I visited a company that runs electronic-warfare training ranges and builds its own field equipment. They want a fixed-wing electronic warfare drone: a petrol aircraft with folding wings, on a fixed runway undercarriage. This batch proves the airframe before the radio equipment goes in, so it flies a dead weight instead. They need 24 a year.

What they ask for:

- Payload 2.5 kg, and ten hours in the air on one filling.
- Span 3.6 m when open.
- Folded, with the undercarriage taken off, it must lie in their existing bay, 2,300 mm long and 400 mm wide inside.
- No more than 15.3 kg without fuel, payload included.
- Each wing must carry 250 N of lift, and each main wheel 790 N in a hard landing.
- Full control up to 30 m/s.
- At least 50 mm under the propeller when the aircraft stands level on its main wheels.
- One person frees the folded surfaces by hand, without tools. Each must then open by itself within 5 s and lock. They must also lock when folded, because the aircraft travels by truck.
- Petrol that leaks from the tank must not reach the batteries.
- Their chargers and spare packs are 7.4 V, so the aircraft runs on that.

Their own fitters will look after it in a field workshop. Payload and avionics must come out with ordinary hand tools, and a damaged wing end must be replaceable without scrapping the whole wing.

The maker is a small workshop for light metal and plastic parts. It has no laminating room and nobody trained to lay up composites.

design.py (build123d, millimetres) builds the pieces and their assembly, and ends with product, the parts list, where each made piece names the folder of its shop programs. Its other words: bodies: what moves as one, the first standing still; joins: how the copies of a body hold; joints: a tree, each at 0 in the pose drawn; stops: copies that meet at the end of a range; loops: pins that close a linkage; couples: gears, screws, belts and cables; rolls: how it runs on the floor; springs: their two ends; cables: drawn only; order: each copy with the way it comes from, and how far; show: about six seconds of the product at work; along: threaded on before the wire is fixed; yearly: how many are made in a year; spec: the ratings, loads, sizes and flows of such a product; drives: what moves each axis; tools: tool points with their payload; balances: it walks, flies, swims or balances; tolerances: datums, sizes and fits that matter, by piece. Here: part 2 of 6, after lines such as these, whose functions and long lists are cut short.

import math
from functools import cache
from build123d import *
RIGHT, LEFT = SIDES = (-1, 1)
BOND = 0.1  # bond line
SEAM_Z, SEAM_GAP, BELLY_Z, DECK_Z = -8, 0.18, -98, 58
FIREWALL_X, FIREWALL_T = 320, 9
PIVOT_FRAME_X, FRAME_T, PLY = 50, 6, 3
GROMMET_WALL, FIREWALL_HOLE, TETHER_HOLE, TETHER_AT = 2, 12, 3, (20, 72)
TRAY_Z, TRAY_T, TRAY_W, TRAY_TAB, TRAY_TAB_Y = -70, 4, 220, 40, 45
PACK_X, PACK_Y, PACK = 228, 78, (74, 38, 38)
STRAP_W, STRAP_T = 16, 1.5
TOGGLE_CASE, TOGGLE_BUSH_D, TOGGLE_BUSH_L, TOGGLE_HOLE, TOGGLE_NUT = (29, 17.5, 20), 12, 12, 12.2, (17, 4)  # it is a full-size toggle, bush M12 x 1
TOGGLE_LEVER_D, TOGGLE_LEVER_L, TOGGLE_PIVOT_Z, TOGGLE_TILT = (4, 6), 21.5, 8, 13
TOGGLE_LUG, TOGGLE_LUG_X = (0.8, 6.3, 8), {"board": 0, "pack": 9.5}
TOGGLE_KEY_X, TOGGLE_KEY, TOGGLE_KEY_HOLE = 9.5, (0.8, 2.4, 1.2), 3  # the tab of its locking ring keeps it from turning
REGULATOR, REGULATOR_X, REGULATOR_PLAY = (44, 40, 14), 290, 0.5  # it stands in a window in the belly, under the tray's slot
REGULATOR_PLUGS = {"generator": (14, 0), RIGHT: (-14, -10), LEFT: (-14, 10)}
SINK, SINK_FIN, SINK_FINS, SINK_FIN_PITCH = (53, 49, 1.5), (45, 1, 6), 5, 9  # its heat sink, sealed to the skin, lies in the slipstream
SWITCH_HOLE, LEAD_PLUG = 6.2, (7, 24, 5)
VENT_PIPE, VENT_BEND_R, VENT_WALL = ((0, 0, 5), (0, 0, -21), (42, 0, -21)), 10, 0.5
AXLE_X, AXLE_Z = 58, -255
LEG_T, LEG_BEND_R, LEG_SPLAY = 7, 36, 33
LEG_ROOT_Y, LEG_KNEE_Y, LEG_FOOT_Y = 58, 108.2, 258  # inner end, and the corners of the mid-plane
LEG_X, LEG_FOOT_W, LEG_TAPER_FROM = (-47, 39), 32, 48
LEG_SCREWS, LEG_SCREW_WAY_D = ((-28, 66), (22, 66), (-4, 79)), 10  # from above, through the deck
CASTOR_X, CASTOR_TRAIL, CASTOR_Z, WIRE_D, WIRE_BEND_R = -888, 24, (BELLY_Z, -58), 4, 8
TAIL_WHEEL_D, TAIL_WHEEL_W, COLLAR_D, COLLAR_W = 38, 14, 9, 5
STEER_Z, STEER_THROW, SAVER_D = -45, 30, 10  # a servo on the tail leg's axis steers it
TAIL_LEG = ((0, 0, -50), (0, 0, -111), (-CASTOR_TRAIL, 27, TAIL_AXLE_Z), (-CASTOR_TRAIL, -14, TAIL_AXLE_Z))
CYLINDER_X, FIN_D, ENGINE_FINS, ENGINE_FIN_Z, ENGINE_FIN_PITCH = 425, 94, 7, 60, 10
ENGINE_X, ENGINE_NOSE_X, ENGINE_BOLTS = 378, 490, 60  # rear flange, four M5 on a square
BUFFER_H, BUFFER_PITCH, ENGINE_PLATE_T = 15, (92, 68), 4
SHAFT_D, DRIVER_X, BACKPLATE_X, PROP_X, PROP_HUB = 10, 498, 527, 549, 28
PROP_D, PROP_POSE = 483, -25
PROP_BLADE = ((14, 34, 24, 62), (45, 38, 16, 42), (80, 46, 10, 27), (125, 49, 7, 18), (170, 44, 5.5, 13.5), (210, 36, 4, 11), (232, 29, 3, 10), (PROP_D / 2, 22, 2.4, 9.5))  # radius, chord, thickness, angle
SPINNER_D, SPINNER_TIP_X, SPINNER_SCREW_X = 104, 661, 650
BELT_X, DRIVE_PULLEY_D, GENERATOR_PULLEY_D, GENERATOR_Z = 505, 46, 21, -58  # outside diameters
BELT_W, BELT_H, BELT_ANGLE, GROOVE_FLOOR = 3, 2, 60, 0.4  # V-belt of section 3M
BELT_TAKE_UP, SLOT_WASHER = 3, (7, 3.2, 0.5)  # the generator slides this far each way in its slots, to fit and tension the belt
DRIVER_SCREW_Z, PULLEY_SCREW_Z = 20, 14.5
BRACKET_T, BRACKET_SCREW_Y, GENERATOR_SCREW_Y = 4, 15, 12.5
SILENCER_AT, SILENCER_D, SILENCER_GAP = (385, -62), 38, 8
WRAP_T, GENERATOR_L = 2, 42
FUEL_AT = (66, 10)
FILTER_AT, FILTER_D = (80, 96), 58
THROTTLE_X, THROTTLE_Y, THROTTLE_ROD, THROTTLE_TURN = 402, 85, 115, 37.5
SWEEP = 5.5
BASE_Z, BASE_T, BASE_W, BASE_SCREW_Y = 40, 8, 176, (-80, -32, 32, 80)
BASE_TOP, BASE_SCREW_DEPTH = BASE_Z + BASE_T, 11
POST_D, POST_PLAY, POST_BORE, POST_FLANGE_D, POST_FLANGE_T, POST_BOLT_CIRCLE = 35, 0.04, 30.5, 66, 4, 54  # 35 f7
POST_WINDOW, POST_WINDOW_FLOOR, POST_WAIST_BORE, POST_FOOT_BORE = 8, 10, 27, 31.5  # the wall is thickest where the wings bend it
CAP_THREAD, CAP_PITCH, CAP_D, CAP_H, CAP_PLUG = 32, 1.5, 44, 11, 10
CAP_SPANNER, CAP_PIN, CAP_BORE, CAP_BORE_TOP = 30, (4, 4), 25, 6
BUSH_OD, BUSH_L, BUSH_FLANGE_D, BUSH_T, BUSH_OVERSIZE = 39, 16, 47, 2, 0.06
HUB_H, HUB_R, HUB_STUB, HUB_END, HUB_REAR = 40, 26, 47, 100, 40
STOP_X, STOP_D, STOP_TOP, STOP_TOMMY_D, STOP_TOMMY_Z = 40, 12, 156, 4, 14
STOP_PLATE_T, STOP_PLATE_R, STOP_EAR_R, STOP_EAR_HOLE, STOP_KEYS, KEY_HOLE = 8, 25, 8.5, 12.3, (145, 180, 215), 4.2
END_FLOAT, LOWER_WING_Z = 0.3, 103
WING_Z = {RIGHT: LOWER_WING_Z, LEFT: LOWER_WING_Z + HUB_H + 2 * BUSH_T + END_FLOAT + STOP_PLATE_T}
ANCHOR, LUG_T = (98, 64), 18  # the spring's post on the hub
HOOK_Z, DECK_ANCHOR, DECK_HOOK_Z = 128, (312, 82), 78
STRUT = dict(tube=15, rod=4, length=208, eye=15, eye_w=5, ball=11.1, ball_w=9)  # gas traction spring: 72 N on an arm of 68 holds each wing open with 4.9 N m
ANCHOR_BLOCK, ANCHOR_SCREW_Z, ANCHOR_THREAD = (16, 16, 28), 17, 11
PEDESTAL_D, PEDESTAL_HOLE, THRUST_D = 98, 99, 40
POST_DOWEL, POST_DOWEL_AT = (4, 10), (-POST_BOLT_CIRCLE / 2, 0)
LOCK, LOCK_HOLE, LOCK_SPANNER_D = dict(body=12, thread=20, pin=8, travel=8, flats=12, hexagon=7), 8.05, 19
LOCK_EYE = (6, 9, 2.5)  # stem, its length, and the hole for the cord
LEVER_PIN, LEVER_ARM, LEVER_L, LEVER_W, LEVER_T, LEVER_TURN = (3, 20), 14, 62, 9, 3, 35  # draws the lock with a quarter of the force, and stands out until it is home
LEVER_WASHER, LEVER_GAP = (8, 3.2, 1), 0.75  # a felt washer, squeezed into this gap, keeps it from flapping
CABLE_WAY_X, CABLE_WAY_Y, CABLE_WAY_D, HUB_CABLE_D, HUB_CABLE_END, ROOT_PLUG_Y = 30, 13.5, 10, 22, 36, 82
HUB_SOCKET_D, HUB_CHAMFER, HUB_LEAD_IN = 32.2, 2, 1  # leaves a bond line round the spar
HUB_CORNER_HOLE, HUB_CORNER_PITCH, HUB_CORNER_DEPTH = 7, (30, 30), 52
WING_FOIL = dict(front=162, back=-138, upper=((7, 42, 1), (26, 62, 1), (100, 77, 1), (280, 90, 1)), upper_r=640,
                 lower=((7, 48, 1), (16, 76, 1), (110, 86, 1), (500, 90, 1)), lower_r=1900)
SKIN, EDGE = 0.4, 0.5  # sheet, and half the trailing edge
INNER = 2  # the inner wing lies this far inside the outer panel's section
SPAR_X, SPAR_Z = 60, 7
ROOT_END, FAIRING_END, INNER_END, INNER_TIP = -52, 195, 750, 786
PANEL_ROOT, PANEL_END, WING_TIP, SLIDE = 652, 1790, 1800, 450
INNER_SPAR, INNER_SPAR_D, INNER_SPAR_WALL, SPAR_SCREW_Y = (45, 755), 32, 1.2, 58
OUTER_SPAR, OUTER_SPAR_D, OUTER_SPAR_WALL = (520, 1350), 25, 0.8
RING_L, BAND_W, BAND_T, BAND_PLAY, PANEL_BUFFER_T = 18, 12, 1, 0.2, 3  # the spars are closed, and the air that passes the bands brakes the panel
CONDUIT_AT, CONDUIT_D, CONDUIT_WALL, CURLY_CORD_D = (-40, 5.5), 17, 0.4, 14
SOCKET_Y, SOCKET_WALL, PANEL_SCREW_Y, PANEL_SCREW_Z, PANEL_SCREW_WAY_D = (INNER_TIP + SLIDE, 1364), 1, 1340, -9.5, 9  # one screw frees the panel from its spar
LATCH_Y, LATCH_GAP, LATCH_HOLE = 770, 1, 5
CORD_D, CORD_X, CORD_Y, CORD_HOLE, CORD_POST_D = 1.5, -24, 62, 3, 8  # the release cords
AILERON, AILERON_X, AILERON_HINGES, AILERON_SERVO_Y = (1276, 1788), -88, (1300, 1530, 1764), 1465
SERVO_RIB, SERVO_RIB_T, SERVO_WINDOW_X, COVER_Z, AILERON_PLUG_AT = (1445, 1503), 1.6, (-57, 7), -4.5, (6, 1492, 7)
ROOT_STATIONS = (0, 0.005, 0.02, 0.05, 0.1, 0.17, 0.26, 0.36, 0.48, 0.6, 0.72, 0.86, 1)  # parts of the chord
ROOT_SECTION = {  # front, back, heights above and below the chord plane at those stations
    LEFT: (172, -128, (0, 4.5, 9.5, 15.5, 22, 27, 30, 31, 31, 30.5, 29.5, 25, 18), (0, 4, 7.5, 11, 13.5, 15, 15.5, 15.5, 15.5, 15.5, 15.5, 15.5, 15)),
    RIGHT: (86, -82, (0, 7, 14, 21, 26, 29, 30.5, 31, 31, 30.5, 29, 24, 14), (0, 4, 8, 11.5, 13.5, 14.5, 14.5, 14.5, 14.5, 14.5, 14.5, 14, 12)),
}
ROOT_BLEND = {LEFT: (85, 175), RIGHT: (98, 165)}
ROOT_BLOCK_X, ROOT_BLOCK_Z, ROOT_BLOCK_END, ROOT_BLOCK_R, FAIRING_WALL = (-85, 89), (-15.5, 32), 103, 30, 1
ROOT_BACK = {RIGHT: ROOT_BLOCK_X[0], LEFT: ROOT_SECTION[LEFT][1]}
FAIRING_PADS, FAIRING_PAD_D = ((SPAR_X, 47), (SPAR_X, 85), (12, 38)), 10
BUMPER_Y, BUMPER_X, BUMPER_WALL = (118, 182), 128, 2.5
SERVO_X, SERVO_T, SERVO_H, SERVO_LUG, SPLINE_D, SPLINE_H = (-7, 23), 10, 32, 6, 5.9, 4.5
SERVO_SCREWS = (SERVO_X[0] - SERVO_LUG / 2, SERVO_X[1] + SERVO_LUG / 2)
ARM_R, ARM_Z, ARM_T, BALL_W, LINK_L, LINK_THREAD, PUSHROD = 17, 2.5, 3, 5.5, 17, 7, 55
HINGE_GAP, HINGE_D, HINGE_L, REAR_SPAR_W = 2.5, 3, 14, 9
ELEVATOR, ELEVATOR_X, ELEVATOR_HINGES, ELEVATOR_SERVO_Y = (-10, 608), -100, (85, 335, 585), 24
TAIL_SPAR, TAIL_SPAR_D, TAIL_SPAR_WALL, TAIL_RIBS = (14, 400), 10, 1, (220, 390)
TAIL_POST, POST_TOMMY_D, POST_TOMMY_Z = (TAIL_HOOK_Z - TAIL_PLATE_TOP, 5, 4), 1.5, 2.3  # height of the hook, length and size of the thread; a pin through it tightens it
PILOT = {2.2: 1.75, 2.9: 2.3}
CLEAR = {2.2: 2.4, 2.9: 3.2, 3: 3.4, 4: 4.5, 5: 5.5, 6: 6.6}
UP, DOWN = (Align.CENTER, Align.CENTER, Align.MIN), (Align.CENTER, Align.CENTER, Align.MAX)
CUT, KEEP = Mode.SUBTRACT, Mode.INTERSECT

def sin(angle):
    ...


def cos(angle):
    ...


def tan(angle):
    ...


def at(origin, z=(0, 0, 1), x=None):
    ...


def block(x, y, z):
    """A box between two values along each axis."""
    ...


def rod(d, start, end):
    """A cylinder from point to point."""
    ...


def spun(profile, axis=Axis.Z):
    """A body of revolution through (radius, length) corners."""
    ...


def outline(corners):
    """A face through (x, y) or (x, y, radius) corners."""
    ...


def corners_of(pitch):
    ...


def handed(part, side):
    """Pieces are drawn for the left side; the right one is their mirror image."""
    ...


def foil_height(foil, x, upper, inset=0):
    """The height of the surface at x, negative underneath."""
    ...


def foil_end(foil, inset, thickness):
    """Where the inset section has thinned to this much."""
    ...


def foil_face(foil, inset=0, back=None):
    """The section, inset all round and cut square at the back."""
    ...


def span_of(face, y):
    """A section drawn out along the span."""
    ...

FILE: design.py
def bent_wire(corners, radius, d, bore=0):
    with BuildPart(mode=Mode.PRIVATE) as wire:
        with BuildLine() as path:
            points, last = [Vector(c) for c in corners], Vector(corners[0])
            for a, b, c in zip(points, points[1:], points[2:]):
                into, away = (b - a).normalized(), (c - b).normalized()
                back = radius * tan(into.get_angle(away) / 2)
                Line(last, b - into * back)
                last = TangentArc(b - into * back, b + away * back, tangent=into) @ 1
            Line(last, points[-1])
        with BuildSketch(Plane(origin=points[0], z_dir=points[1] - points[0])):
            Circle(d / 2)
            if bore:
                Circle(bore / 2, mode=CUT)
        sweep(path=path.wire())
    return wire.part


@cache
def make_vent_pipe():
    return bent_wire(VENT_PIPE, VENT_BEND_R, WIRE_D, WIRE_D - 2 * VENT_WALL)


@cache
def make_unit(size, plugs=()):
    """A bought box of electronics, with sockets on top."""
    with BuildPart() as unit:
        Box(*size, align=UP)
        fillet(unit.edges().filter_by(Axis.Z), 3)
        chamfer(unit.edges().group_by(Axis.Z)[-1], 1)
        for x, y in plugs:
            with Locations((x, y, size[2])):
                Box(6, 10, 3, align=UP)
    return unit.part


@cache
def make_regulator():
    with BuildPart() as regulator:
        add(make_unit(REGULATOR, tuple(REGULATOR_PLUGS.values())))
        with BuildSketch():
            RectangleRounded(*SINK[:2], 5)
        extrude(amount=-SINK[2])
        with Locations((0, 0, -SINK[2])), GridLocations(0, SINK_FIN_PITCH, 1, SINK_FINS):
            Box(*SINK_FIN, align=DOWN)
    return regulator.part


@cache
def make_lead_plug():
    """A keyed plug in its in-line socket, along Y.."""
    width, length, height = LEAD_PLUG
    with BuildPart() as plug:
        Box(width, length, height, align=UP)
        chamfer(plug.edges().filter_by(Axis.Y).group_by(Axis.Z)[-1], 1)
        add(block((-width, width), (-0.3, 0.3), (height - 0.6, height)), mode=CUT)
    return plug.part


@cache
def make_strap():
    with BuildPart() as strap:
        with BuildSketch(Plane.YZ):
            with Locations((0, (PACK[2] - TRAY_T) / 2)):
                RectangleRounded(PACK[1] + 2 * STRAP_T, PACK[2] + TRAY_T + 2 * STRAP_T, STRAP_T)
                Rectangle(PACK[1], PACK[2] + TRAY_T, mode=CUT)
        extrude(amount=STRAP_W / 2, both=True)
    return strap.part


@cache
def make_toggle_switch():
    with BuildPart() as switch:
        add(block((-6.5, 6.5), (-6, 6), (-10, 0)))
        add(block((-5, 5), (-0.4, 0.4), (-14, -10)))
        add(rod(6, (0, 0, 0), (0, 0, 7)))
        add(rod(3, (0, 0, 7), (0, 0, 16)))
    return switch.part


@cache
def make_flight_switch():  # on with its lever aft, the way that the slipstream pushes it
    with BuildPart() as switch:
        Box(*TOGGLE_CASE, align=DOWN)
        Cylinder(TOGGLE_BUSH_D / 2, TOGGLE_BUSH_L, align=UP)
        chamfer(switch.edges().group_by(Axis.Z)[-1], 0.8)
        with Locations((TOGGLE_KEY_X, 0, 0)):
            Box(*TOGGLE_KEY, align=UP)
        with Locations(*[(x, 0, -TOGGLE_CASE[2]) for x in TOGGLE_LUG_X.values()]):
            Box(*TOGGLE_LUG, align=DOWN)
        with Locations(Pos(0, 0, TOGGLE_PIVOT_Z) * Rot(0, -TOGGLE_TILT, 0)):
            Cone(*(d / 2 for d in TOGGLE_LEVER_D), TOGGLE_LEVER_L, align=UP)
        fillet(switch.faces().sort_by(Axis.Z)[-1].edges(), 2)
    return switch.part


@cache
def make_stub_antenna(d, length):
    with BuildPart() as antenna:
        add(spun([(0, 5), (3.15, 5), (3.15, 0), (6, 0), (6, -2), (d / 2, -3), (d / 2, 2 - length), (d / 2 - 2, -length), (0, -length)]))
    return antenna.part


# ---------------------------------------------------------------- undercarriage

LEG_TOP_Z = BASE_Z - LEG_T / 2
LEG_ANKLE_Z = LEG_TOP_Z - (LEG_FOOT_Y - LEG_KNEE_Y) / tan(LEG_SPLAY)
LEG_SLOPE_L = (LEG_FOOT_Y - LEG_KNEE_Y) / sin(LEG_SPLAY)
LEG_TAPER_TO = LEG_SLOPE_L - 8


@cache
def make_main_leg(side):
    with BuildPart() as leg:
        with BuildSketch(Plane.YZ.offset(LEG_X[0])):
            with BuildLine():
                ends = []
                for t in (LEG_T / 2, -LEG_T / 2):  # outer and inner face
                    knee = (LEG_KNEE_Y + t * tan(45 - LEG_SPLAY / 2), LEG_TOP_Z + t)
                    ankle = (LEG_FOOT_Y + t, LEG_ANKLE_Z + t * tan(LEG_SPLAY / 2))
                    ends.append(((LEG_ROOT_Y, LEG_TOP_Z + t), (LEG_FOOT_Y + t, AXLE_Z - LEG_FOOT_W / 2)))
                    FilletPolyline(ends[-1][0], knee, ankle, ends[-1][1], radius=LEG_BEND_R + LEG_T / 2 + t)
                for a, b in zip(*ends):
                    Line(a, b)
            make_face()
        extrude(amount=AXLE_X + LEG_FOOT_W / 2 - LEG_X[0], dir=(1, 0, 0))
        down = Vector(0, sin(LEG_SPLAY), -cos(LEG_SPLAY))
        with BuildSketch(Plane(origin=(0, LEG_KNEE_Y, LEG_TOP_Z), x_dir=(1, 0, 0), z_dir=Vector(1, 0, 0).cross(down))):  # tapers and sweeps forward
            foot = (AXLE_X - LEG_FOOT_W / 2, AXLE_X + LEG_FOOT_W / 2)
            add(outline([(LEG_X[0], -100), (LEG_X[1], -100), (LEG_X[1], LEG_TAPER_FROM), (foot[1], LEG_TAPER_TO), (foot[1], 400), (foot[0], 400), (foot[0], LEG_TAPER_TO), (LEG_X[0], LEG_TAPER_FROM)]))
        extrude(amount=100, both=True, mode=KEEP)
        with BuildSketch(Plane.XZ.offset(-LEG_FOOT_Y)):
            with Locations((AXLE_X, AXLE_Z)):
                Rectangle(LEG_FOOT_W + 2, LEG_FOOT_W, align=(Align.CENTER, Align.MAX))
                Circle(LEG_FOOT_W / 2, mode=CUT)
                Circle(CLEAR[6] / 2)
        extrude(amount=LEG_T, both=True, mode=CUT)
        with Locations(*[(x, y, LEG_TOP_Z) for x, y in LEG_SCREWS]):
            Cylinder(2.5, 2 * LEG_T, mode=CUT)
    return handed(leg.part, side)


@cache
def make_tyre(d, w, bore):
    with BuildPart() as tyre:
        with BuildSketch(Plane.XZ):
            add(outline([(bore / 2, -w / 2, w / 6), (d / 2, -w / 2, w * 0.45), (d / 2, w / 2, w * 0.45), (bore / 2, w / 2, w / 6)]))
        revolve(axis=Axis.Z)
    return tyre.part


@cache
def make_wheel_hub(d, w, bore):
    r, half = d / 2, w / 2
    with BuildPart() as hub:
        side = [(bore / 2, half), (bore / 2 + d / 12, half), (r * 0.4, half * 0.6), (r * 0.8, half * 0.55), (r * 0.9, half * 0.8), (r, half * 0.8)]
        add(spun([*side, *[(x, -z) for x, z in side[::-1]]]))
        with PolarLocations(r * 0.6, 6):
            Cylinder(d / 16, w, mode=CUT)
    return hub.part


@cache
def make_tail_leg():
    return bent_wire(TAIL_LEG, WIRE_BEND_R, WIRE_D)


@cache
def make_wheel_collar():
    with BuildPart() as collar:
        add(spun([(WIRE_D / 2, 0), (COLLAR_D / 2, 0), (COLLAR_D / 2, COLLAR_W), (WIRE_D / 2, COLLAR_W)]))
        add(rod(3, (0, 0, COLLAR_W / 2), (0, COLLAR_D, COLLAR_W / 2)), mode=CUT)
    return collar.part


@cache
def make_servo_saver():
    """The steering servo's spline with its sprung coupling, which slips before a knock reaches the gears.."""
    end = STEER_Z - CASTOR_Z[1] - 0.2
    with BuildPart() as saver:
        add(spun([(0, -2), (SPLINE_D / 2, -2), (SPLINE_D / 2, 0.5), (SAVER_D / 2, 0.5), (SAVER_D / 2, end), (WIRE_D / 2, end), (WIRE_D / 2, SPLINE_H), (0, SPLINE_H)]))
        add(rod(3, (0, 0, end - COLLAR_W / 2), (SAVER_D, 0, end - COLLAR_W / 2)), mode=CUT)
    return saver.part


# ---------------------------------------------------------------- engine and propeller

@cache
def make_engine():
    top = ENGINE_FIN_Z + (ENGINE_FINS - 1) * ENGINE_FIN_PITCH
    with BuildPart() as engine:
        add(spun([(0, ENGINE_X), (32, ENGINE_X), (32, 456), (21, 468), (20, ENGINE_NOSE_X), (7.55, ENGINE_NOSE_X), (7.55, 440), (0, 440)], Axis.X))
        with BuildSketch(Plane.YZ.offset(ENGINE_X)):  # mounting lugs
            for angle in (45, -45):
                SlotCenterToCenter(ENGINE_BOLTS / cos(45), 14, rotation=angle)
            with Locations(*corners_of((ENGINE_BOLTS, ENGINE_BOLTS))):
                Circle(2.5, mode=CUT)
        extrude(amount=10)
        with Locations((CYLINDER_X, 0, 20)):
            Cylinder(27, top - 16, align=UP)
        for k in range(ENGINE_FINS):
            with Locations((CYLINDER_X, 0, ENGINE_FIN_Z + k * ENGINE_FIN_PITCH)):
                Cylinder(FIN_D / 2 - max(2 - k, 0) * 2.5, 4, align=UP)
        with BuildSketch(Plane.XY.offset(top + 4)):  # the head's fins run fore and aft
            with Locations(*[(CYLINDER_X, y) for y in (-31, -22, -13, 13, 22, 31)]):
                Rectangle(FIN_D, 3)
            with Locations((CYLINDER_X, 0)):
                Circle(FIN_D / 2 - 8, mode=KEEP)
        extrude(amount=14)
        add(rod(16, (CYLINDER_X, 0, top), (CYLINDER_X, 0, top + 20)))  # spark plug
        add(rod(8, (CYLINDER_X, 0, top), (CYLINDER_X, 0, top + 36)))
        add(block((405, 445), (-34, -20), (18, 42)))  # exhaust flange
        add(block((388, 418), (20, 36), (-15, 15)))  # intake flange
        for side in SIDES:
            add(rod(3, (ENGINE_NOSE_X - 9, side * BRACKET_SCREW_Y, 0), (ENGINE_NOSE_X, side * BRACKET_SCREW_Y, 0)), mode=CUT)
    return engine.part


PROP_NUT_X = PROP_X + PROP_HUB


@cache
def make_crankshaft():  # 10 mm shaft with a flat, ending in M10 x 1
    with BuildPart() as shaft:
        add(spun([(0, 440.1), (7.5, 440.1), (7.5, DRIVER_X), (SHAFT_D / 2, DRIVER_X), (SHAFT_D / 2, PROP_NUT_X + 16), (0, PROP_NUT_X + 16)], Axis.X))
        add(block((513, 523), (-6, 6), (SHAFT_D / 2 - 1, 6)), mode=CUT)
    return shaft.part


@cache
def make_carburettor():
    with BuildPart() as carb:
        add(block((386, 420), (36, THROTTLE_Y - 6), (-16, 16)))
        fillet(carb.edges().filter_by(Axis.Y), 4)
        add(rod(14, (THROTTLE_X, 70, 0), (THROTTLE_X, THROTTLE_Y, 0)))
        add(rod(SPLINE_D + 0.1, (THROTTLE_X, THROTTLE_Y - 2.1, 0), (THROTTLE_X, THROTTLE_Y, 0)), mode=CUT)
        add(rod(22, (THROTTLE_X, 62, 0), (THROTTLE_X, 62, 40)))
        with Locations((0, *FUEL_AT)):  # the fuel hose is wired onto this barb
            add(spun([(0, 377), (1.6, 377), (2.3, 381), (1.8, 381), (1.8, 390), (0, 390)], Axis.X))
    return carb.part


@cache
def make_air_filter():
    y, z = FILTER_AT
    with BuildPart() as can:
        with Locations((0, y, z)):
            r = FILTER_D / 2
            add(spun([(0, 384), (r - 3, 384), (r, 387), (r, 430), (r - 1, 432), (r - 4, 432), (r - 5, 429), (8, 431), (0, 431)], Axis.X))
        add(rod(22, (THROTTLE_X, 62, 40), (THROTTLE_X, 62, z - 8)))
    return can.part


def silencer_header():
    return outline([(405, -34), (445, -34), (445, -44, 6), (SILENCER_AT[0], SILENCER_AT[1] - 12), (SILENCER_AT[0], SILENCER_AT[1] + 10)])


@cache
def make_silencer():
    with BuildPart() as silencer:
        with Locations(SILENCER_AT):
            r = SILENCER_D / 2
            add(spun([(0, 42), (r - 4, 42), (r, 38), (r, -100), (r - 3, -108), (10, -113), (10, -136), (8.5, -136), (8.5, -100), (0, -100)]))
        with BuildSketch(Plane.XY.offset(18)):
            add(silencer_header())
        extrude(amount=22)
    return silencer.part


@cache
def make_silencer_wrap():  # keeps the heat off the cowl
    r = SILENCER_D / 2 + WRAP_T
    with BuildPart() as wrap:
        with Locations(SILENCER_AT):
            add(spun([(0, 42 + WRAP_T), (r - 4, 42 + WRAP_T), (r, 38 + WRAP_T), (r, BELLY_Z), (0, BELLY_Z)]))
        with BuildSketch(Plane.XY.offset(18 - WRAP_T)):
            offset(silencer_header(), WRAP_T)
        extrude(amount=22 + 2 * WRAP_T)
        add(block((380, 460), (-36, 0), (0, 60)), mode=CUT)
        add(make_silencer(), mode=CUT)
    return wrap.part


@cache
def make_sleeve(d, bore, length):
    """A plain tube: spacers, washers and hoses."""
    with BuildPart() as sleeve:
        Cylinder(d / 2, length, align=UP)
        Cylinder(bore / 2, length, align=UP, mode=CUT)
    return sleeve.part


@cache
def make_hose_clamp():
    with BuildPart() as clamp:
        add(make_sleeve(26.6, 25, 8))
        add(rod(7, (-7, -16.3, 4), (8, -16.3, 4)))
    return clamp.part


PLUG_Z = ENGINE_FIN_Z + (ENGINE_FINS - 1) * ENGINE_FIN_PITCH + 20


@cache
def make_plug_cap():
    with BuildPart() as cap:
        add(spun([(4, 0), (7, 0), (7, 26), (5, 29), (0, 29), (0, 16), (4, 16)]))
        add(rod(11, (-14, 0, 22), (0, 0, 22)))
    return cap.part


@cache
def make_plug_boot():
    with BuildPart() as boot:
        add(spun([(0, -14), (7, -14), (9, -20), (9, -32), (4, -46), (0, -46)], Axis.X))
    return boot.part


@cache
def make_engine_plate():
    with BuildPart() as plate:
        with BuildSketch():
            RectangleRounded(BUFFER_PITCH[0] + 20, BUFFER_PITCH[1] + 20, 10)
            Circle(27, mode=CUT)
            with Locations(*[(side * BUFFER_PITCH[0] / 2, 0) for side in SIDES]):
                SlotOverall(30, 9, rotation=90, mode=CUT)
            with Locations(*corners_of(BUFFER_PITCH)):
                Circle(CLEAR[6] / 2, mode=CUT)
            with Locations(*corners_of((ENGINE_BOLTS, ENGINE_BOLTS))):
                Circle(CLEAR[5] / 2, mode=CUT)
            with Locations(*corners_of(TETHER_AT)):
                Circle(TETHER_HOLE / 2, mode=CUT)
        extrude(amount=ENGINE_PLATE_T)
    return plate.part


@cache
def make_buffer(d, h, thread, lower, upper):
    """A rubber mount: a stud below, and a stud or (if negative) a tapped hole above.."""
    with BuildPart() as buffer:
        Cylinder(d / 2, h, align=UP)
        Cylinder(thread / 2, lower, align=DOWN)
        with Locations((0, 0, h)):
            Cylinder(thread / 2, abs(upper), align=UP if upper > 0 else DOWN, mode=Mode.ADD if upper > 0 else CUT)
    return buffer.part


@cache
def make_generator_bracket():
    with BuildPart() as bracket:
        with BuildSketch():
            with Locations((0, GENERATOR_Z / 2)):
                SlotCenterToCenter(-GENERATOR_Z, 40, rotation=90)
            with Locations((0, 0), (0, GENERATOR_Z)):
                Circle(8, mode=CUT)
            with Locations(*[(side * BRACKET_SCREW_Y, 0) for side in SIDES]):
                Circle(CLEAR[3] / 2, mode=CUT)
            with Locations(*[(side * GENERATOR_SCREW_Y, GENERATOR_Z) for side in SIDES]):
                SlotCenterToCenter(2 * BELT_TAKE_UP, CLEAR[3], rotation=90, mode=CUT)
        extrude(amount=BRACKET_T)
    return bracket.part


@cache
def make_generator():
    with BuildPart() as generator:
        add(spun([(0, -GENERATOR_L), (16, -GENERATOR_L), (18, 2 - GENERATOR_L), (18, 0), (2.55, 0), (2.55, -20), (0, -20)], Axis.X))
        for side in SIDES:
            add(rod(3, (-7, side * GENERATOR_SCREW_Y, 0), (0, side * GENERATOR_SCREW_Y, 0)), mode=CUT)
    return generator.part


@cache
def make_generator_shaft():
    with BuildPart() as shaft:
        add(rod(5, (-19.9, 0, 0), (26, 0, 0)))
        add(block((17, 26), (-3, 3), (2, 3)), mode=CUT)
    return shaft.part


def belt_groove(d, z):
    """The belt wedges between the flanks and stays off the floor. Corners of a turned profile."""
    floor = d / 2 - (BELT_W - GROOVE_FLOOR) / 2 / tan(BELT_ANGLE / 2)
    return [(d / 2, z - BELT_W / 2), (floor, z - GROOVE_FLOOR / 2), (floor, z + GROOVE_FLOOR / 2), (d / 2, z + BELT_W / 2)]


PROP_DRIVER = [(SHAFT_D / 2 + 0.01, 0), (DRIVE_PULLEY_D / 2 - 0.5, 0), (DRIVE_PULLEY_D / 2, 0.5), *belt_groove(DRIVE_PULLEY_D, BELT_X - DRIVER_X), (DRIVE_PULLEY_D / 2, 12),
               (16, 12), (16, BACKPLATE_X - DRIVER_X - 0.5), (15.5, BACKPLATE_X - DRIVER_X), (SHAFT_D / 2 + 0.01, BACKPLATE_X - DRIVER_X)]
GENERATOR_PULLEY = [(2.51, 0), (GENERATOR_PULLEY_D / 2 - 0.5, 0), (GENERATOR_PULLEY_D / 2, 0.5), *belt_groove(GENERATOR_PULLEY_D, BELT_X - DRIVER_X), (GENERATOR_PULLEY_D / 2, 10.5),
                    (7, 10.5), (7, 17.5), (6.5, 18), (2.51, 18)]


@cache
def make_prop_driver():
    with BuildPart() as driver:
        add(spun(PROP_DRIVER))
        add(rod(5, (0, 0, DRIVER_SCREW_Z), (20, 0, DRIVER_SCREW_Z)), mode=CUT)
    return driver.part


@cache
def make_generator_pulley():
    with BuildPart() as pulley:
        add(spun(GENERATOR_PULLEY))
        add(rod(3, (0, 0, PULLEY_SCREW_Z), (9, 0, PULLEY_SCREW_Z)), mode=CUT)
    return pulley.part


@cache
def make_belt():
    big, small = DRIVE_PULLEY_D / 2, GENERATOR_PULLEY_D / 2
    lean, foot = math.degrees(math.asin((big - small) / -GENERATOR_Z)), BELT_W - 2 * BELT_H * tan(BELT_ANGLE / 2)
    with BuildPart() as belt:
        with BuildLine() as path:
            over = CenterArc((0, 0), big, -lean, 180 + 2 * lean)
            under = CenterArc((0, GENERATOR_Z), small, 180 + lean, 180 - 2 * lean)
            Line(over @ 1, under @ 0)
            Line(under @ 1, over @ 0)
        with BuildSketch(Plane(origin=over @ 0, x_dir=over @ 0, z_dir=over % 0)):
            Polygon((0, -BELT_W / 2), (0, BELT_W / 2), (-BELT_H, foot / 2), (-BELT_H, -foot / 2), align=None)
        sweep(path=path.wire())
    return belt.part

@cache
def make_propeller():
    with BuildPart() as prop:
        for radius, chord, thick, angle in PROP_BLADE:
            with BuildSketch(Plane(origin=(0, radius, 0), x_dir=(sin(angle), 0, cos(angle)), z_dir=(0, 1, 0))):
                Ellipse(chord / 2, thick / 2)
        blade = loft()
        add(blade.rotate(Axis.X, 180))
        add(rod(48, (-PROP_HUB, 0, 0), (PROP_HUB, 0, 0)))
        add(block((-PROP_HUB / 2, PROP_HUB / 2), (-PROP_D, PROP_D), (-60, 60)), mode=KEEP)
        add(rod(SHAFT_D + 0.05, (-PROP_HUB, 0, 0), (PROP_HUB, 0, 0)), mode=CUT)
    return prop.part


@cache
def make_backplate():
    r = SPINNER_D / 2
    with BuildPart() as plate:
        add(spun([(SHAFT_D / 2 + 0.03, BACKPLATE_X), (r, BACKPLATE_X), (r, BACKPLATE_X + 3), (r - 1.6, BACKPLATE_X + 3), (r - 1.6, BACKPLATE_X + 6), (r - 4, BACKPLATE_X + 6),
                  (r - 4, BACKPLATE_X + 2), (20, BACKPLATE_X + 2), (20, PROP_X), (SHAFT_D / 2 + 0.03, PROP_X)], Axis.X))
    return plate.part


@cache
def make_spinner():
    r, base = SPINNER_D / 2, BACKPLATE_X + 3
    with BuildPart() as cone:
        with BuildSketch():
            with BuildLine():
                ends = []
                for inset, tip in ((0, (SPINNER_TIP_X, 4)), (1.5, (SPINNER_SCREW_X - 4, 12))):
                    Line((base, r - inset), (base + 14, r - inset))
                    ends.append(TangentArc((base + 14, r - inset), tip, tangent=(1, 0)) @ 1)
                Line((base, r), (base, r - 1.5))
                Polyline(ends[0], (SPINNER_TIP_X, 3.7), (SPINNER_SCREW_X, 3.7), (SPINNER_SCREW_X, 2.2), (SPINNER_SCREW_X - 4, 2.2), ends[1])
            make_face()
        revolve(axis=Axis.X)
        with BuildSketch(Plane.XZ):  # openings for the blades
            add(outline([(base - 1, -20), (PROP_NUT_X + 3, -20, 10), (PROP_NUT_X + 3, 20, 10), (base - 1, 20)]))
        extrude(amount=SPINNER_D, both=True, mode=CUT)
    return cone.part


@cache
def make_prop_nut():
    with BuildPart() as nut:
        Cylinder(18, 3, align=UP)
        with BuildSketch():
            RegularPolygon(8.5, 6, major_radius=False)
        extrude(amount=32)
        Cylinder(SHAFT_D / 2, 18, align=UP, mode=CUT)
        Cylinder(2, 32, align=UP, mode=CUT)
    return nut.part


@cache
def make_throttle_bracket():
    x = THROTTLE_X - THROTTLE_ROD
    y = (THROTTLE_Y - SERVO_H + 4, THROTTLE_Y - 4)
    with BuildPart() as bracket:
        add(block((x + SERVO_X[0] - SERVO_LUG - 1, FIREWALL_X), y, (-9, -1)))
        add(block((FIREWALL_X - 3, FIREWALL_X), y, (-26, -1)))
        add(block((x + SERVO_X[0] - 0.2, x + SERVO_X[1] + 0.2), y, (-SERVO_T / 2 - 0.2, 0)), mode=CUT)
        with BuildSketch(Plane.XZ.offset(-sum(y) / 2)):
            Polygon((x, -9), (FIREWALL_X - 3, -9), (FIREWALL_X - 3, -26), align=None)
        extrude(amount=1.5, both=True)
        with Locations(*[(x + lug, THROTTLE_Y - SERVO_H / 2, -1) for lug in SERVO_SCREWS]):
            Cylinder(PILOT[2.2] / 2, 6, align=DOWN, mode=CUT)
    return bracket.part


# ---------------------------------------------------------------- wing pivot

HUB_Z = {side: WING_Z[side] + SPAR_Z for side in SIDES}
POST_TOP = HUB_Z[LEFT] + HUB_H / 2 + BUSH_T + END_FLOAT
THRUST_Z = (BASE_TOP + POST_FLANGE_T, HUB_Z[RIGHT] - HUB_H / 2 - BUSH_T)
STOP_PLATE_Z = HUB_Z[LEFT] - HUB_H / 2 - BUSH_T - STOP_PLATE_T
KEY_Z = STOP_PLATE_Z + STOP_PLATE_T / 2
POST_BOLTS = [(POST_BOLT_CIRCLE / 2 * cos(a), POST_BOLT_CIRCLE / 2 * sin(a)) for a in range(30, 360, 60)]
POST_HOLES = [(180 + side * turn, HUB_Z[side], LOCK_HOLE) for side in SIDES for turn in (SWEEP, 90)]  # angle, height, size: open and folded
POST_HOLES += [(angle, KEY_Z, KEY_HOLE) for angle in STOP_KEYS]
POST_WAIST_Z = HUB_Z[RIGHT] - 9
POST_PROFILE = [(POST_FOOT_BORE / 2, BASE_Z + 1), (POST_D / 2 - 0.52, BASE_Z + 1), (POST_D / 2 - 0.02, BASE_Z + 1.5), (POST_D / 2 - 0.02, BASE_TOP), (POST_FLANGE_D / 2, BASE_TOP),
                (POST_FLANGE_D / 2, BASE_TOP + POST_FLANGE_T), (POST_D / 2 - POST_PLAY / 2, BASE_TOP + POST_FLANGE_T), (POST_D / 2 - POST_PLAY / 2, POST_TOP - 1),
                (POST_D / 2 - 0.4, POST_TOP), (CAP_THREAD / 2, POST_TOP), (CAP_THREAD / 2, POST_TOP - CAP_PLUG - 2), (POST_BORE / 2, POST_TOP - CAP_PLUG - 2),
                (POST_BORE / 2, POST_TOP - CAP_PLUG - 4), (POST_WAIST_BORE / 2, POST_TOP - CAP_PLUG - 7), (POST_WAIST_BORE / 2, POST_WAIST_Z), (POST_FOOT_BORE / 2, POST_WAIST_Z - 6)]


@cache
def make_base_plate():
    with BuildPart() as base:
        with BuildSketch():
            RectangleRounded(2 * PIVOT_FRAME_X, BASE_W, 4)
            Circle(POST_D / 2, mode=CUT)
            with Locations(*POST_BOLTS):
                Circle(3, mode=CUT)
            with Locations((STOP_X, 0)):
                Circle(3, mode=CUT)
            with Locations(POST_DOWEL_AT):
                Circle((POST_DOWEL[0] + BOND) / 2, mode=CUT)
            with Locations(*[(x, side * y) for x, y in LEG_SCREWS for side in SIDES]):
                Circle(CLEAR[5] / 2, mode=CUT)
            with Locations(*corners_of((52, 92))):
                RectangleRounded(18, 22, 8, mode=CUT)
            with Locations(*corners_of((46, BASE_W))):
                RectangleRounded(22, 24, 6, mode=CUT)
        extrude(amount=BASE_T)
        for way in (-1, 1):
            for y in BASE_SCREW_Y:
                add(rod(4, (way * PIVOT_FRAME_X, y, BASE_T / 2), (way * (PIVOT_FRAME_X - BASE_SCREW_DEPTH), y, BASE_T / 2)), mode=CUT)
    return base.part


@cache
def make_wing_post():
    with BuildPart() as post:
        add(spun(POST_PROFILE))
        with Locations(*[(x, y, BASE_TOP) for x, y in POST_BOLTS]):
            Cylinder(CLEAR[6] / 2, POST_FLANGE_T, align=UP, mode=CUT)
        with BuildSketch(Plane.YZ):  # a round-bottomed window for each wing's leads
            with Locations(*[(side * (POST_WINDOW_FLOOR + POST_D / 2), HUB_Z[side]) for side in SIDES]):
                SlotOverall(POST_D, POST_WINDOW)
        extrude(amount=POST_D, both=True, mode=CUT)
        for angle, z, d in POST_HOLES:
            add(rod(d, (12 * cos(angle), 12 * sin(angle), z), (20 * cos(angle), 20 * sin(angle), z)), mode=CUT)
        with Locations((*POST_DOWEL_AT, BASE_TOP)):
            Cylinder((POST_DOWEL[0] + BOND) / 2, POST_FLANGE_T, align=UP, mode=CUT)
    return post.part


CAP_PROFILE = [(0, CAP_H), (CAP_D / 2 - 3, CAP_H), (CAP_D / 2, CAP_H - 3), (CAP_D / 2, 0), (CAP_THREAD / 2 - 1.2, 0), (CAP_THREAD / 2 - 1.2, -3), (CAP_THREAD / 2, -3),
               (CAP_THREAD / 2, 1 - CAP_PLUG), (CAP_THREAD / 2 - 1, -CAP_PLUG), (0, -CAP_PLUG)]


@cache
def make_pivot_cap():
    with BuildPart() as cap:
        add(spun(CAP_PROFILE))
        with Locations((0, 0, -CAP_PLUG)):
            Cylinder(CAP_BORE / 2, CAP_PLUG + CAP_BORE_TOP, align=UP, mode=CUT)
        with Locations(*[(0, side * CAP_SPANNER / 2, CAP_H) for side in SIDES]):  # for a pin spanner
            Cylinder(CAP_PIN[0] / 2, CAP_PIN[1], align=DOWN, mode=CUT)
    return cap.part


STOP_PROFILE = [(0, STOP_TOP - BASE_TOP), (STOP_D / 2 - 1, STOP_TOP - BASE_TOP), (STOP_D / 2, STOP_TOP - BASE_TOP - 1), (STOP_D / 2, 0),
                (2.2, 0), (2.2, -1.5), (3, -1.5), (3, 0.7 - BASE_T), (2.3, -BASE_T), (0, -BASE_T)]


@cache
def make_stop_post():
    with BuildPart() as post:
        add(spun(STOP_PROFILE))
        add(rod(STOP_TOMMY_D, (0, -STOP_D, STOP_TOMMY_Z), (0, STOP_D, STOP_TOMMY_Z)), mode=CUT)
    return post.part


@cache
def make_stop_plate():
    """Lies between the hubs, keyed to the wing post, and props the stop post where the hubs strike it.."""
    lean = math.degrees(math.asin((STOP_PLATE_R - STOP_EAR_R) / STOP_X))
    with BuildPart() as plate:
        with BuildSketch():
            with BuildLine():
                ring = CenterArc((0, 0), STOP_PLATE_R, 90 - lean, 180 + 2 * lean)
                ear = CenterArc((STOP_X, 0), STOP_EAR_R, lean - 90, 180 - 2 * lean)
                Line(ring @ 1, ear @ 0)
                Line(ear @ 1, ring @ 0)
            make_face()
            Circle(POST_D / 2, mode=CUT)
            with Locations((STOP_X, 0)):
                Circle(STOP_EAR_HOLE / 2, mode=CUT)
        extrude(amount=STOP_PLATE_T)
        for angle in STOP_KEYS:
            add(rod(4, (0, 0, STOP_PLATE_T / 2), (STOP_X * cos(angle), STOP_X * sin(angle), STOP_PLATE_T / 2)), mode=CUT)
    return plate.part


@cache
def make_pedestal():
    """A cover over the post's flange, trapped under the lower bush."""
    r, bore, top = PEDESTAL_D / 2, THRUST_D / 2 + 0.3, THRUST_Z[1] - 2
    with BuildPart() as pedestal:
        add(spun([(bore, top - 2), (r - 1.6, top - 2), (r - 1.6, BASE_TOP), (r, BASE_TOP), (r, top - 1.5), (r - 1.5, top), (bore + 2.5, top), (bore + 2.5, top + 1.6), (bore, top + 1.6)]))
        add(rod(STOP_D + 1, (STOP_X, 0, top - 3), (STOP_X, 0, top)), mode=CUT)
    return pedestal.part


@cache
def make_flanged_bush(bore, wall, length, flange, oversize=0):
    r = bore / 2 + wall + oversize / 2
    with BuildPart() as bush:
        add(spun([(bore / 2, wall), (flange / 2, wall), (flange / 2, 0), (r, 0), (r, wall + 1 - length), (r - 0.4, wall - length), (bore / 2, wall - length)]))
    return bush.part


HUB_OPEN_FACE = STOP_D / 2 - STOP_X * sin(SWEEP)
HUB_SOCKET_X = (SPAR_X - INNER_SPAR_D / 2 - 4, SPAR_X + INNER_SPAR_D / 2 + 4)
HUB_WINDOWS = ([(26, 8, 5.2), (HUB_SOCKET_X[0] + 2, 8, 5.2), (HUB_SOCKET_X[0] + 2, 53, 5.2), (5, 31, 5.2)],
               [(x, y, 5.2) for x, y in ((46, 7), (76.5, 7), (76.5, INNER_SPAR[0] - 4), (46, INNER_SPAR[0] - 4))])
HUB_STEPS = (-HUB_R - 2, HUB_SOCKET_X[1])  # the lock's boss and the spring's lug are thinner beyond these


def hub_plan():
    """The hub from above. Its two straight faces beside the boss meet the stop post, open and folded."""
    (back, front), (x, y) = HUB_SOCKET_X, ANCHOR
    with BuildSketch(mode=Mode.PRIVATE) as plan:
        add(outline([(-STOP_D / 2, -HUB_STUB, 2), (-STOP_D / 2, HUB_OPEN_FACE), (front, HUB_OPEN_FACE, 10), (front, y - 8, 6.5), (x + 8, y - 8, 7.5), (x + 8, y + 8, 7.5), (front, y + 8, 6.5),
                     (front, HUB_END, 2), (back, HUB_END, 2), (back, 58, 12), (-HUB_REAR, 11, 3), (-HUB_REAR, -10, 3), (-22, -20, 12), (-15, -HUB_STUB, 2)]))
        Circle(HUB_R)
        fillet([v for v in plan.vertices() if abs(math.hypot(v.X, v.Y) - HUB_R) < 0.01 and v.Y < HUB_OPEN_FACE + 0.01 and v.X > -STOP_D], 5.2)
    return plan.sketch.face()


@cache
def make_wing_hub():
    """One piece for both wings, turned over for the right one.."""
    with BuildPart() as hub:
        with BuildSketch():
            add(hub_plan())
            for corners in HUB_WINDOWS:
                add(outline(corners), mode=CUT)
        extrude(amount=HUB_H / 2, both=True)
        for x in HUB_STEPS:
            for way in (-1, 1):
                add(block((x, 3 * x), (-2 * HUB_END, 2 * HUB_END), (way * LUG_T / 2, way * HUB_H)), mode=CUT)
        Cylinder(BUSH_OD / 2, HUB_H, mode=CUT)  # 39 H7 for the bushes
        for way in (-1, 1):
            with Locations(at((0, 0, way * (HUB_H / 2 - HUB_CHAMFER)), (0, 0, way))):
                Cone(BUSH_OD / 2, BUSH_OD / 2 + HUB_CHAMFER, HUB_CHAMFER, align=UP, mode=CUT)
        add(rod(HUB_SOCKET_D, (SPAR_X, INNER_SPAR[0], 0), (SPAR_X, HUB_END, 0)), mode=CUT)
        with Locations(at((SPAR_X, HUB_END - HUB_LEAD_IN, 0), (0, 1, 0))):
            Cone(HUB_SOCKET_D / 2, HUB_SOCKET_D / 2 + HUB_LEAD_IN, HUB_LEAD_IN, align=UP, mode=CUT)
        for x, z in corners_of(HUB_CORNER_PITCH):
            add(rod(HUB_CORNER_HOLE, (SPAR_X + x, HUB_END - HUB_CORNER_DEPTH, z), (SPAR_X + x, HUB_END, z)), mode=CUT)
        add(rod(CABLE_WAY_D, (CABLE_WAY_X, HUB_CABLE_END, 0), (CABLE_WAY_X, 60, 0)), mode=CUT)
        add(rod(HUB_CABLE_D, (SPAR_X, HUB_CABLE_END, 0), (SPAR_X, HUB_END, 0)), mode=CUT)
        add(rod(CABLE_WAY_D, (0, CABLE_WAY_Y, 0), (HUB_SOCKET_X[1] + 1, CABLE_WAY_Y, 0)), mode=CUT)
        add(rod(LOCK["body"], (0, 0, 0), (-HUB_REAR, 0, 0)), mode=CUT)
        with Locations((SPAR_X, SPAR_SCREW_Y)):
            Cylinder(2, HUB_H, mode=CUT)
        with Locations(ANCHOR):
            Cylinder(2.5, LUG_T, mode=CUT)
    return hub.part


def spring_post_profile(hook, thread, d):
    """A post with a neck for the spring's hook, and an undercut thread below its shoulder."""
    r, neck, root = d * 0.8, d * 0.45, d * 0.37
    return [(0, hook + 4.5), (r - 0.5, hook + 4.5), (r, hook + 4), (r, hook + 1.5), (neck, hook + 1.5), (neck, hook - 1.5), (r, hook - 1.5), (r, 0),
            (root, 0), (root, -1.5), (d / 2, -1.5), (d / 2, 0.7 - thread), (d / 2 - 0.7, -thread), (0, -thread)]


@cache
def make_spring_post():
    with BuildPart() as post:
        add(spun(spring_post_profile(*TAIL_POST)))
        add(rod(POST_TOMMY_D, (0, -10, POST_TOMMY_Z), (0, 10, POST_TOMMY_Z)), mode=CUT)
    return post.part


def strut_eye():
    """The eye at either end of a gas spring; its screw lies along X."""
    with BuildPart(mode=Mode.PRIVATE) as eye:
        add(rod(STRUT["eye"], (-STRUT["eye_w"] / 2, 0, 0), (STRUT["eye_w"] / 2, 0, 0)))
        Cylinder(STRUT["rod"] / 2, STRUT["eye"], align=UP)
        Sphere(STRUT["ball"] / 2 + 0.05, mode=CUT)
    return eye.part


@cache
def make_strut_tube():
    r, bore, (start, end) = STRUT["tube"] / 2, STRUT["rod"] / 2 + 0.05, (STRUT["eye"] - 3, STRUT["length"])
    with BuildPart() as tube:
        add(strut_eye())
        add(spun([(0, start), (r - 2, start), (r, start + 2), (r, end - 1), (r - 1, end), (bore, end), (bore, start + 4), (0, start + 4)]))
    return tube.part


@cache
def make_strut_rod():
    with BuildPart() as ram:
        add(strut_eye())
        add(rod(STRUT["rod"], (0, 0, STRUT["eye"]), (0, 0, STRUT["length"] - 4)))
    return ram.part


@cache
def make_strut_ball():
    with BuildPart() as ball:
        Sphere(STRUT["ball"] / 2)
        Box(STRUT["eye"], STRUT["eye"], STRUT["ball_w"], mode=KEEP)
        Cylinder(2.525, STRUT["eye"], mode=CUT)
    return ball.part


@cache
def make_lock_lever():
    half = LEVER_W / 2
    with BuildPart() as lever:
        with BuildSketch():
            add(outline([(half, 0), (half, LEVER_L, 6), (-half - 10, LEVER_L, 2), (-half - 10, LEVER_L - 5, 2), (-half, LEVER_L - 5, 4), (-half, 0)]))
            Circle(half)
            Circle((LEVER_PIN[0] + BOND) / 2, mode=CUT)
            with Locations((0, LEVER_ARM)):
                Circle(CORD_HOLE / 2, mode=CUT)
        extrude(amount=LEVER_T / 2, both=True)
    return lever.part


@cache
def make_anchor_block():  # under the deck, for the spring's front post
    with BuildPart() as anchor:
        add(block((-ANCHOR_BLOCK[0], 0), (-ANCHOR_BLOCK[1] / 2, ANCHOR_BLOCK[1] / 2), (-ANCHOR_BLOCK[2], 0)))
        add(rod(5, (DECK_ANCHOR[0] - FIREWALL_X, 0, 0), (DECK_ANCHOR[0] - FIREWALL_X, 0, -ANCHOR_THREAD)), mode=CUT)
        add(rod(4, (0, 0, -ANCHOR_SCREW_Z), (-ANCHOR_THREAD, 0, -ANCHOR_SCREW_Z)), mode=CUT)
    return anchor.part


@cache
def make_plunger_body(body, thread, pin, flats, hexagon, **_):
    with BuildPart() as housing:
        Cylinder(body / 2, thread, align=DOWN)
        chamfer(housing.edges().group_by(Axis.Z)[0], 0.7)
        with BuildSketch():
            RegularPolygon(flats / 2, 6, major_radius=False)
        extrude(amount=hexagon)
        Cylinder(pin / 2 + 0.03, 4 * thread, mode=CUT)
    return housing.part


@cache
def make_plunger_pin(thread, pin, travel, hexagon, knob=None, **_):
    """With a knob, or else with an eye for a cord.."""
    r, tip = pin / 2 - 0.02, -thread - travel
    across, top = (knob or LOCK_EYE)[0], hexagon + (knob or LOCK_EYE)[1]
    head = [(across * 0.3, hexagon), (across * 0.3, top - 8), (across / 2, top - 5), (across / 2, top - 1.5), (across / 2 - 2, top)] if knob else \
           [(r + 1, hexagon), (r + 1, hexagon + 2), (across / 2, hexagon + 2), (across / 2, top)]
    with BuildPart() as plunger:
        add(spun([(0, tip), (r - 0.5, tip), (r, tip + 0.5), (r, hexagon), *head, (0, top)]))
        if not knob:
            add(rod(LOCK_EYE[2], (-across, 0, top - 3), (across, 0, top - 3)), mode=CUT)
    return plunger.part


# ---------------------------------------------------------------- wings

INNER_BACK = foil_end(WING_FOIL, INNER + SKIN, BOND)
PANEL_BACK = foil_end(WING_FOIL, SKIN, BOND)
INNER_RIB_INSET, OUTER_RIB_INSET = INNER + SKIN + BOND, SKIN + BOND
WING_CUT_X, TAIL_CUT_X = AILERON_X + HINGE_GAP, ELEVATOR_X + HINGE_GAP
AILERON_SERVO_X, ELEVATOR_SERVO_X = AILERON_X + PUSHROD, ELEVATOR_X + PUSHROD
AILERON_Z = (foil_height(WING_FOIL, AILERON_X, True) + foil_height(WING_FOIL, AILERON_X, False)) / 2
ARM_SLOT_X, ARM_SLOT_Y = (AILERON_SERVO_X - 14, AILERON_SERVO_X + 14), (AILERON_SERVO_Y - 17, AILERON_SERVO_Y + 0.5)
SERVO_WINDOW_Y = (AILERON_SERVO_Y - 15, AILERON_SERVO_Y + SERVO_H + 3)
COVER_SCREWS = [(x, AILERON_SERVO_Y + 4) for x in (SERVO_WINDOW_X[0] + 5, SERVO_WINDOW_X[1] - 5)]
SKIN_SCREW_X = WING_CUT_X + REAR_SPAR_W / 2
LEVER_AT = {side: (ROOT_BACK[side] + LEVER_W / 2 + 0.5, -LEVER_ARM) for side in SIDES}
SOCKET_D = OUTER_SPAR_D + 2 * (BOND + SOCKET_WALL)


def on_foil(x, inset=0):
    """A place on the wing's upper surface, with Z along its normal."""
    back, here, front = (foil_height(WING_FOIL, x + dx, True, inset) for dx in (-1, 0, 1))
    return at((x, 0, here), (back - front, 0, 2), (2, 0, front - back))


def root_section(y, side, inset=0):
    """The root's section at y, blending into the inner wing's."""
    start, end = ROOT_BLEND[side]
    t = min(max((y - start) / (end - start), 0), 1)
    t = t * t * (3 - 2 * t)
    front, back, above, below = ROOT_SECTION[side]
    sides = []
    for upper, way, heights in ((True, 1, above), (False, -1, below)):
        points = []
        for part, height in zip(ROOT_STATIONS, heights):
            nose = WING_FOIL["front"] - INNER
            x = nose + (INNER_BACK - nose) * part
            z = (1 - t) * height + t * (abs(foil_height(WING_FOIL, x, upper, INNER)) if part else 0)
            x = (1 - t) * (front + (back - front) * part) + t * x
            if inset:
                x, z = x - inset * (1.5 - part) + (22 * t + 1.6 * inset) * part ** 4, max(z - inset, 0.6) if part else 0
                z = z + t * part ** 4 * (3 if upper else 0.3)
            points.append(Vector(x, y, way * z))
        sides.append(points)
    return Wire([Edge.make_spline([*sides[0][::-1], *sides[1][1:]], parameters=[-math.sqrt(p) for p in ROOT_STATIONS[::-1]] + [math.sqrt(p) for p in ROOT_STATIONS[1:]]),
                 Edge.make_line(sides[1][-1], sides[0][-1])])


def root_body(side, y, inset=0):
    count = round((y[1] - y[0]) / 11)
    return Solid.make_loft([root_section(y[0] + (y[1] - y[0]) * k / count, side, inset) for k in range(count + 1)])


def root_block(inset):
    """Its inner rear corner is rounded, to pass the left wing's spring"""
    (back, front), (bottom, top) = ROOT_BLOCK_X, ROOT_BLOCK_Z
    with BuildPart(mode=Mode.PRIVATE) as body:
        with BuildSketch(Plane.XY.offset(bottom + inset)):
            add(outline([(back + inset, ROOT_END + inset, ROOT_BLOCK_R - inset), (front - inset, ROOT_END + inset, 4.5 - inset),
                         (front - inset, ROOT_BLOCK_END - inset, 4.5 - inset), (back + inset, ROOT_BLOCK_END - inset, 4.5 - inset)]))
        extrude(amount=top - bottom - 2 * inset)
        fillet(body.edges().filter_by(Plane.XY), 4 - inset)
    return body.part


@cache
def make_root_fairing(side):
    top, inner = SPAR_Z + HUB_H / 2, FAIRING_WALL
    with BuildPart() as fairing:
        if side == LEFT:
            add(root_body(side, (ROOT_END, FAIRING_END)))
            add(root_body(side, (ROOT_END + inner, FAIRING_END - 1.5), inner), mode=CUT)
            add(root_body(side, (BUMPER_Y[0] - 2, BUMPER_Y[1] + 2), inner / 2) & block((BUMPER_X - 2, 200), (BUMPER_Y[0] - 1.5, BUMPER_Y[1] + 1.5), (-30, 40)))
            add(block((BUMPER_X, 200), BUMPER_Y, (-30, 40)), mode=CUT)
            add(root_body(side, (HUB_END - 10, HUB_END + 12), inner / 2) & block((HUB_SOCKET_X[0] - 1, ANCHOR[0] + 16), (HUB_END, HUB_END + 3), (-30, 40)))  # a web behind the opening
        else:
            add(root_block(0))
            add(root_body(side, (ROOT_BLOCK_END - 16, FAIRING_END)))
            add(root_block(inner), mode=CUT)
            add(root_body(side, (ROOT_BLOCK_END - 18, FAIRING_END - 1.5), inner), mode=CUT)
        add(block((HUB_SOCKET_X[1] - 2, ANCHOR[0] + 10), (ANCHOR[1] - 17, HUB_END + 1), (-20, SPAR_Z + LUG_T / 2 + 0.5)), mode=CUT)  # the hub's lug
        add(span_of((foil_face(WING_FOIL, INNER_RIB_INSET, -100) - foil_face(WING_FOIL, INNER_RIB_INSET + 2, -86)).face(), (FAIRING_END - 1, FAIRING_END + 10)))  # spigot for the skin
        add(rod(INNER_SPAR_D + 2 * BOND, (SPAR_X, HUB_END - 10, SPAR_Z), (SPAR_X, FAIRING_END + 13, SPAR_Z)), mode=CUT)
        for x, y in FAIRING_PADS:  # bonded to the hub
            add(rod(FAIRING_PAD_D, (x, y, top + BOND), (x, y, (max(ROOT_SECTION[LEFT][2]) if side == LEFT else ROOT_BLOCK_Z[1]) - 0.8)))
        with BuildSketch(Plane.XY.offset(-20)):  # the hub goes in from below
            add(outline([(-HUB_REAR - 3, -15, 3), (-26, -24), (-22, ROOT_END + 2, 3), (STOP_X + 11, ROOT_END + 2, 30), (STOP_X + 11, -2), (HUB_SOCKET_X[1] + 1.5, -2, 3),
                         (HUB_SOCKET_X[1] + 1.5, HUB_END + 1), (HUB_SOCKET_X[0] - 20, HUB_END + 1, 8), (HUB_SOCKET_X[0] - 20, 54), (-16, HUB_R + 3), (-HUB_REAR - 3, 15, 3)]))
        extrude(amount=20 + top, mode=CUT)
        Cylinder(BUSH_FLANGE_D / 2 + 1, 100, mode=CUT)
        (x, y), back, slot = LEVER_AT[side], ROOT_BACK[side], (SPAR_Z - LEVER_T / 2, SPAR_Z + LEVER_T / 2 + LEVER_GAP)  # the lock's lever lies in the rear wall
        add(block((back + 0.5, back + LEVER_W + 2), (y - 7, y + LEVER_L + 2), (slot[0] - 1.2, slot[1] + 1.2)))
        column = (ROOT_BLOCK_Z[0] + 0.5, ROOT_BLOCK_Z[1] - 0.5) if side == RIGHT else (0.4 - ROOT_SECTION[LEFT][3][-1], ROOT_SECTION[LEFT][2][-1] + 0.2)
        add(rod(8, (x, y, column[0]), (x, y, column[1])))
        add(block((back - 1, x + LEVER_W / 2), (y + LEVER_ARM, y + LEVER_L + 0.5), slot), mode=CUT)
        add(block((back - 1, x + LEVER_W / 2 + 0.4), (y - LEVER_W / 2 - 0.4, y + LEVER_ARM), slot), mode=CUT)
        add(rod(LEVER_PIN[0] + BOND, (x, y, SPAR_Z - LEVER_PIN[1] / 2), (x, y, 40)), mode=CUT)
        add(rod(CONDUIT_D + 2 * BOND, (CONDUIT_AT[0], FAIRING_END - 5, CONDUIT_AT[1]), (CONDUIT_AT[0], FAIRING_END + 1, CONDUIT_AT[1])), mode=CUT)
        add(rod(LOCK_SPANNER_D, (-HUB_REAR, 0, SPAR_Z), (-140, 0, SPAR_Z)), mode=CUT)  # for a socket spanner, then the lock's cord
        add(rod(CORD_HOLE, (-70, CORD_Y, SPAR_Z), (-140, CORD_Y, SPAR_Z)), mode=CUT)  # the latch's cord
        add(rod(CORD_HOLE, (CORD_X, FAIRING_END - 5, SPAR_Z), (CORD_X, FAIRING_END + 1, SPAR_Z)), mode=CUT)
        if side == RIGHT:  # open on top, where the stop plate sweeps and its screws go in
            with BuildSketch(Plane.XY.offset(top)):
                add(outline([(-39, -27, 8), (-22, -27), (-11, ROOT_END + 2, 3), (STOP_X + 11, ROOT_END + 2, 45), (STOP_X + 11, 8, 6), (12, 28, 10), (-39, 28, 8)]))
            extrude(amount=10, mode=CUT)
    return handed(fairing.part, side)


@cache
def make_root_bumper():
    with BuildPart() as bumper:
        add(span_of(foil_face(WING_FOIL, INNER, BUMPER_X), (BUMPER_Y[0] + BOND, BUMPER_Y[1] - BOND)))
        add(span_of(foil_face(WING_FOIL, INNER + BUMPER_WALL, BUMPER_X - 1), (BUMPER_Y[0] + BUMPER_WALL, BUMPER_Y[1] - BUMPER_WALL)), mode=CUT)
    return bumper.part


@cache
def make_tube(d, wall, length, holes=()):
    """A spar along Y. Each hole is (diameter, direction, distance from the inner end), through one wall.."""
    with BuildPart() as tube:
        add(rod(d, (0, 0, 0), (0, length, 0)))
        add(rod(d - 2 * wall, (0, 0, 0), (0, length, 0)), mode=CUT)
        for size, out, y in holes:
            add(rod(size, (0, y, 0), Vector(0, y, 0) + Vector(out) * d), mode=CUT)
    return tube.part


INNER_SPAR_HOLE = ((4.2, (0, 0, -1), SPAR_SCREW_Y - INNER_SPAR[0]),)
OUTER_SPAR_HOLE = (*[(LATCH_HOLE, (-1, 0, 0), y - OUTER_SPAR[0]) for y in (LATCH_Y, LATCH_Y + SLIDE)],
                   *[(4.2, (0, 0, way), PANEL_SCREW_Y - OUTER_SPAR[0]) for way in (-1, 1)])


def make_inner_spar():
    return make_tube(INNER_SPAR_D, INNER_SPAR_WALL, INNER_SPAR[1] - INNER_SPAR[0], INNER_SPAR_HOLE)


def make_outer_spar():
    """One piece for both wings, turned over for the right one."""
    return make_tube(OUTER_SPAR_D, OUTER_SPAR_WALL, OUTER_SPAR[1] - OUTER_SPAR[0], OUTER_SPAR_HOLE)


def make_tail_spar():
    return make_tube(TAIL_SPAR_D, TAIL_SPAR_WALL, TAIL_SPAR[1] - TAIL_SPAR[0])


INNER_SPAR_BORE, OUTER_SPAR_BORE = INNER_SPAR_D - 2 * INNER_SPAR_WALL, OUTER_SPAR_D - 2 * OUTER_SPAR_WALL
BAND_D = INNER_SPAR_BORE - BAND_PLAY
RING_D, RING_GROOVE = BAND_D - 0.6, (BAND_D / 2 - BAND_T, ((RING_L - BAND_W) / 2, (RING_L + BAND_W) / 2))
RING_Y = (OUTER_SPAR[0], INNER_SPAR[1] - PANEL_BUFFER_T - RING_L)
RING_PROFILE = [(OUTER_SPAR_D / 2 + 0.03, 0), (RING_D / 2 - 0.4, 0), (RING_D / 2, 0.4), (RING_D / 2, RING_L - 0.4), (RING_D / 2 - 0.4, RING_L), (OUTER_SPAR_D / 2 + 0.03, RING_L)]


@cache
def make_slide_ring():
    with BuildPart() as ring:
        add(spun(RING_PROFILE))
        with Locations((0, 0, RING_GROOVE[1][0])):
            add(make_sleeve(BAND_D, 2 * RING_GROOVE[0], BAND_W), mode=CUT)
    return ring.part
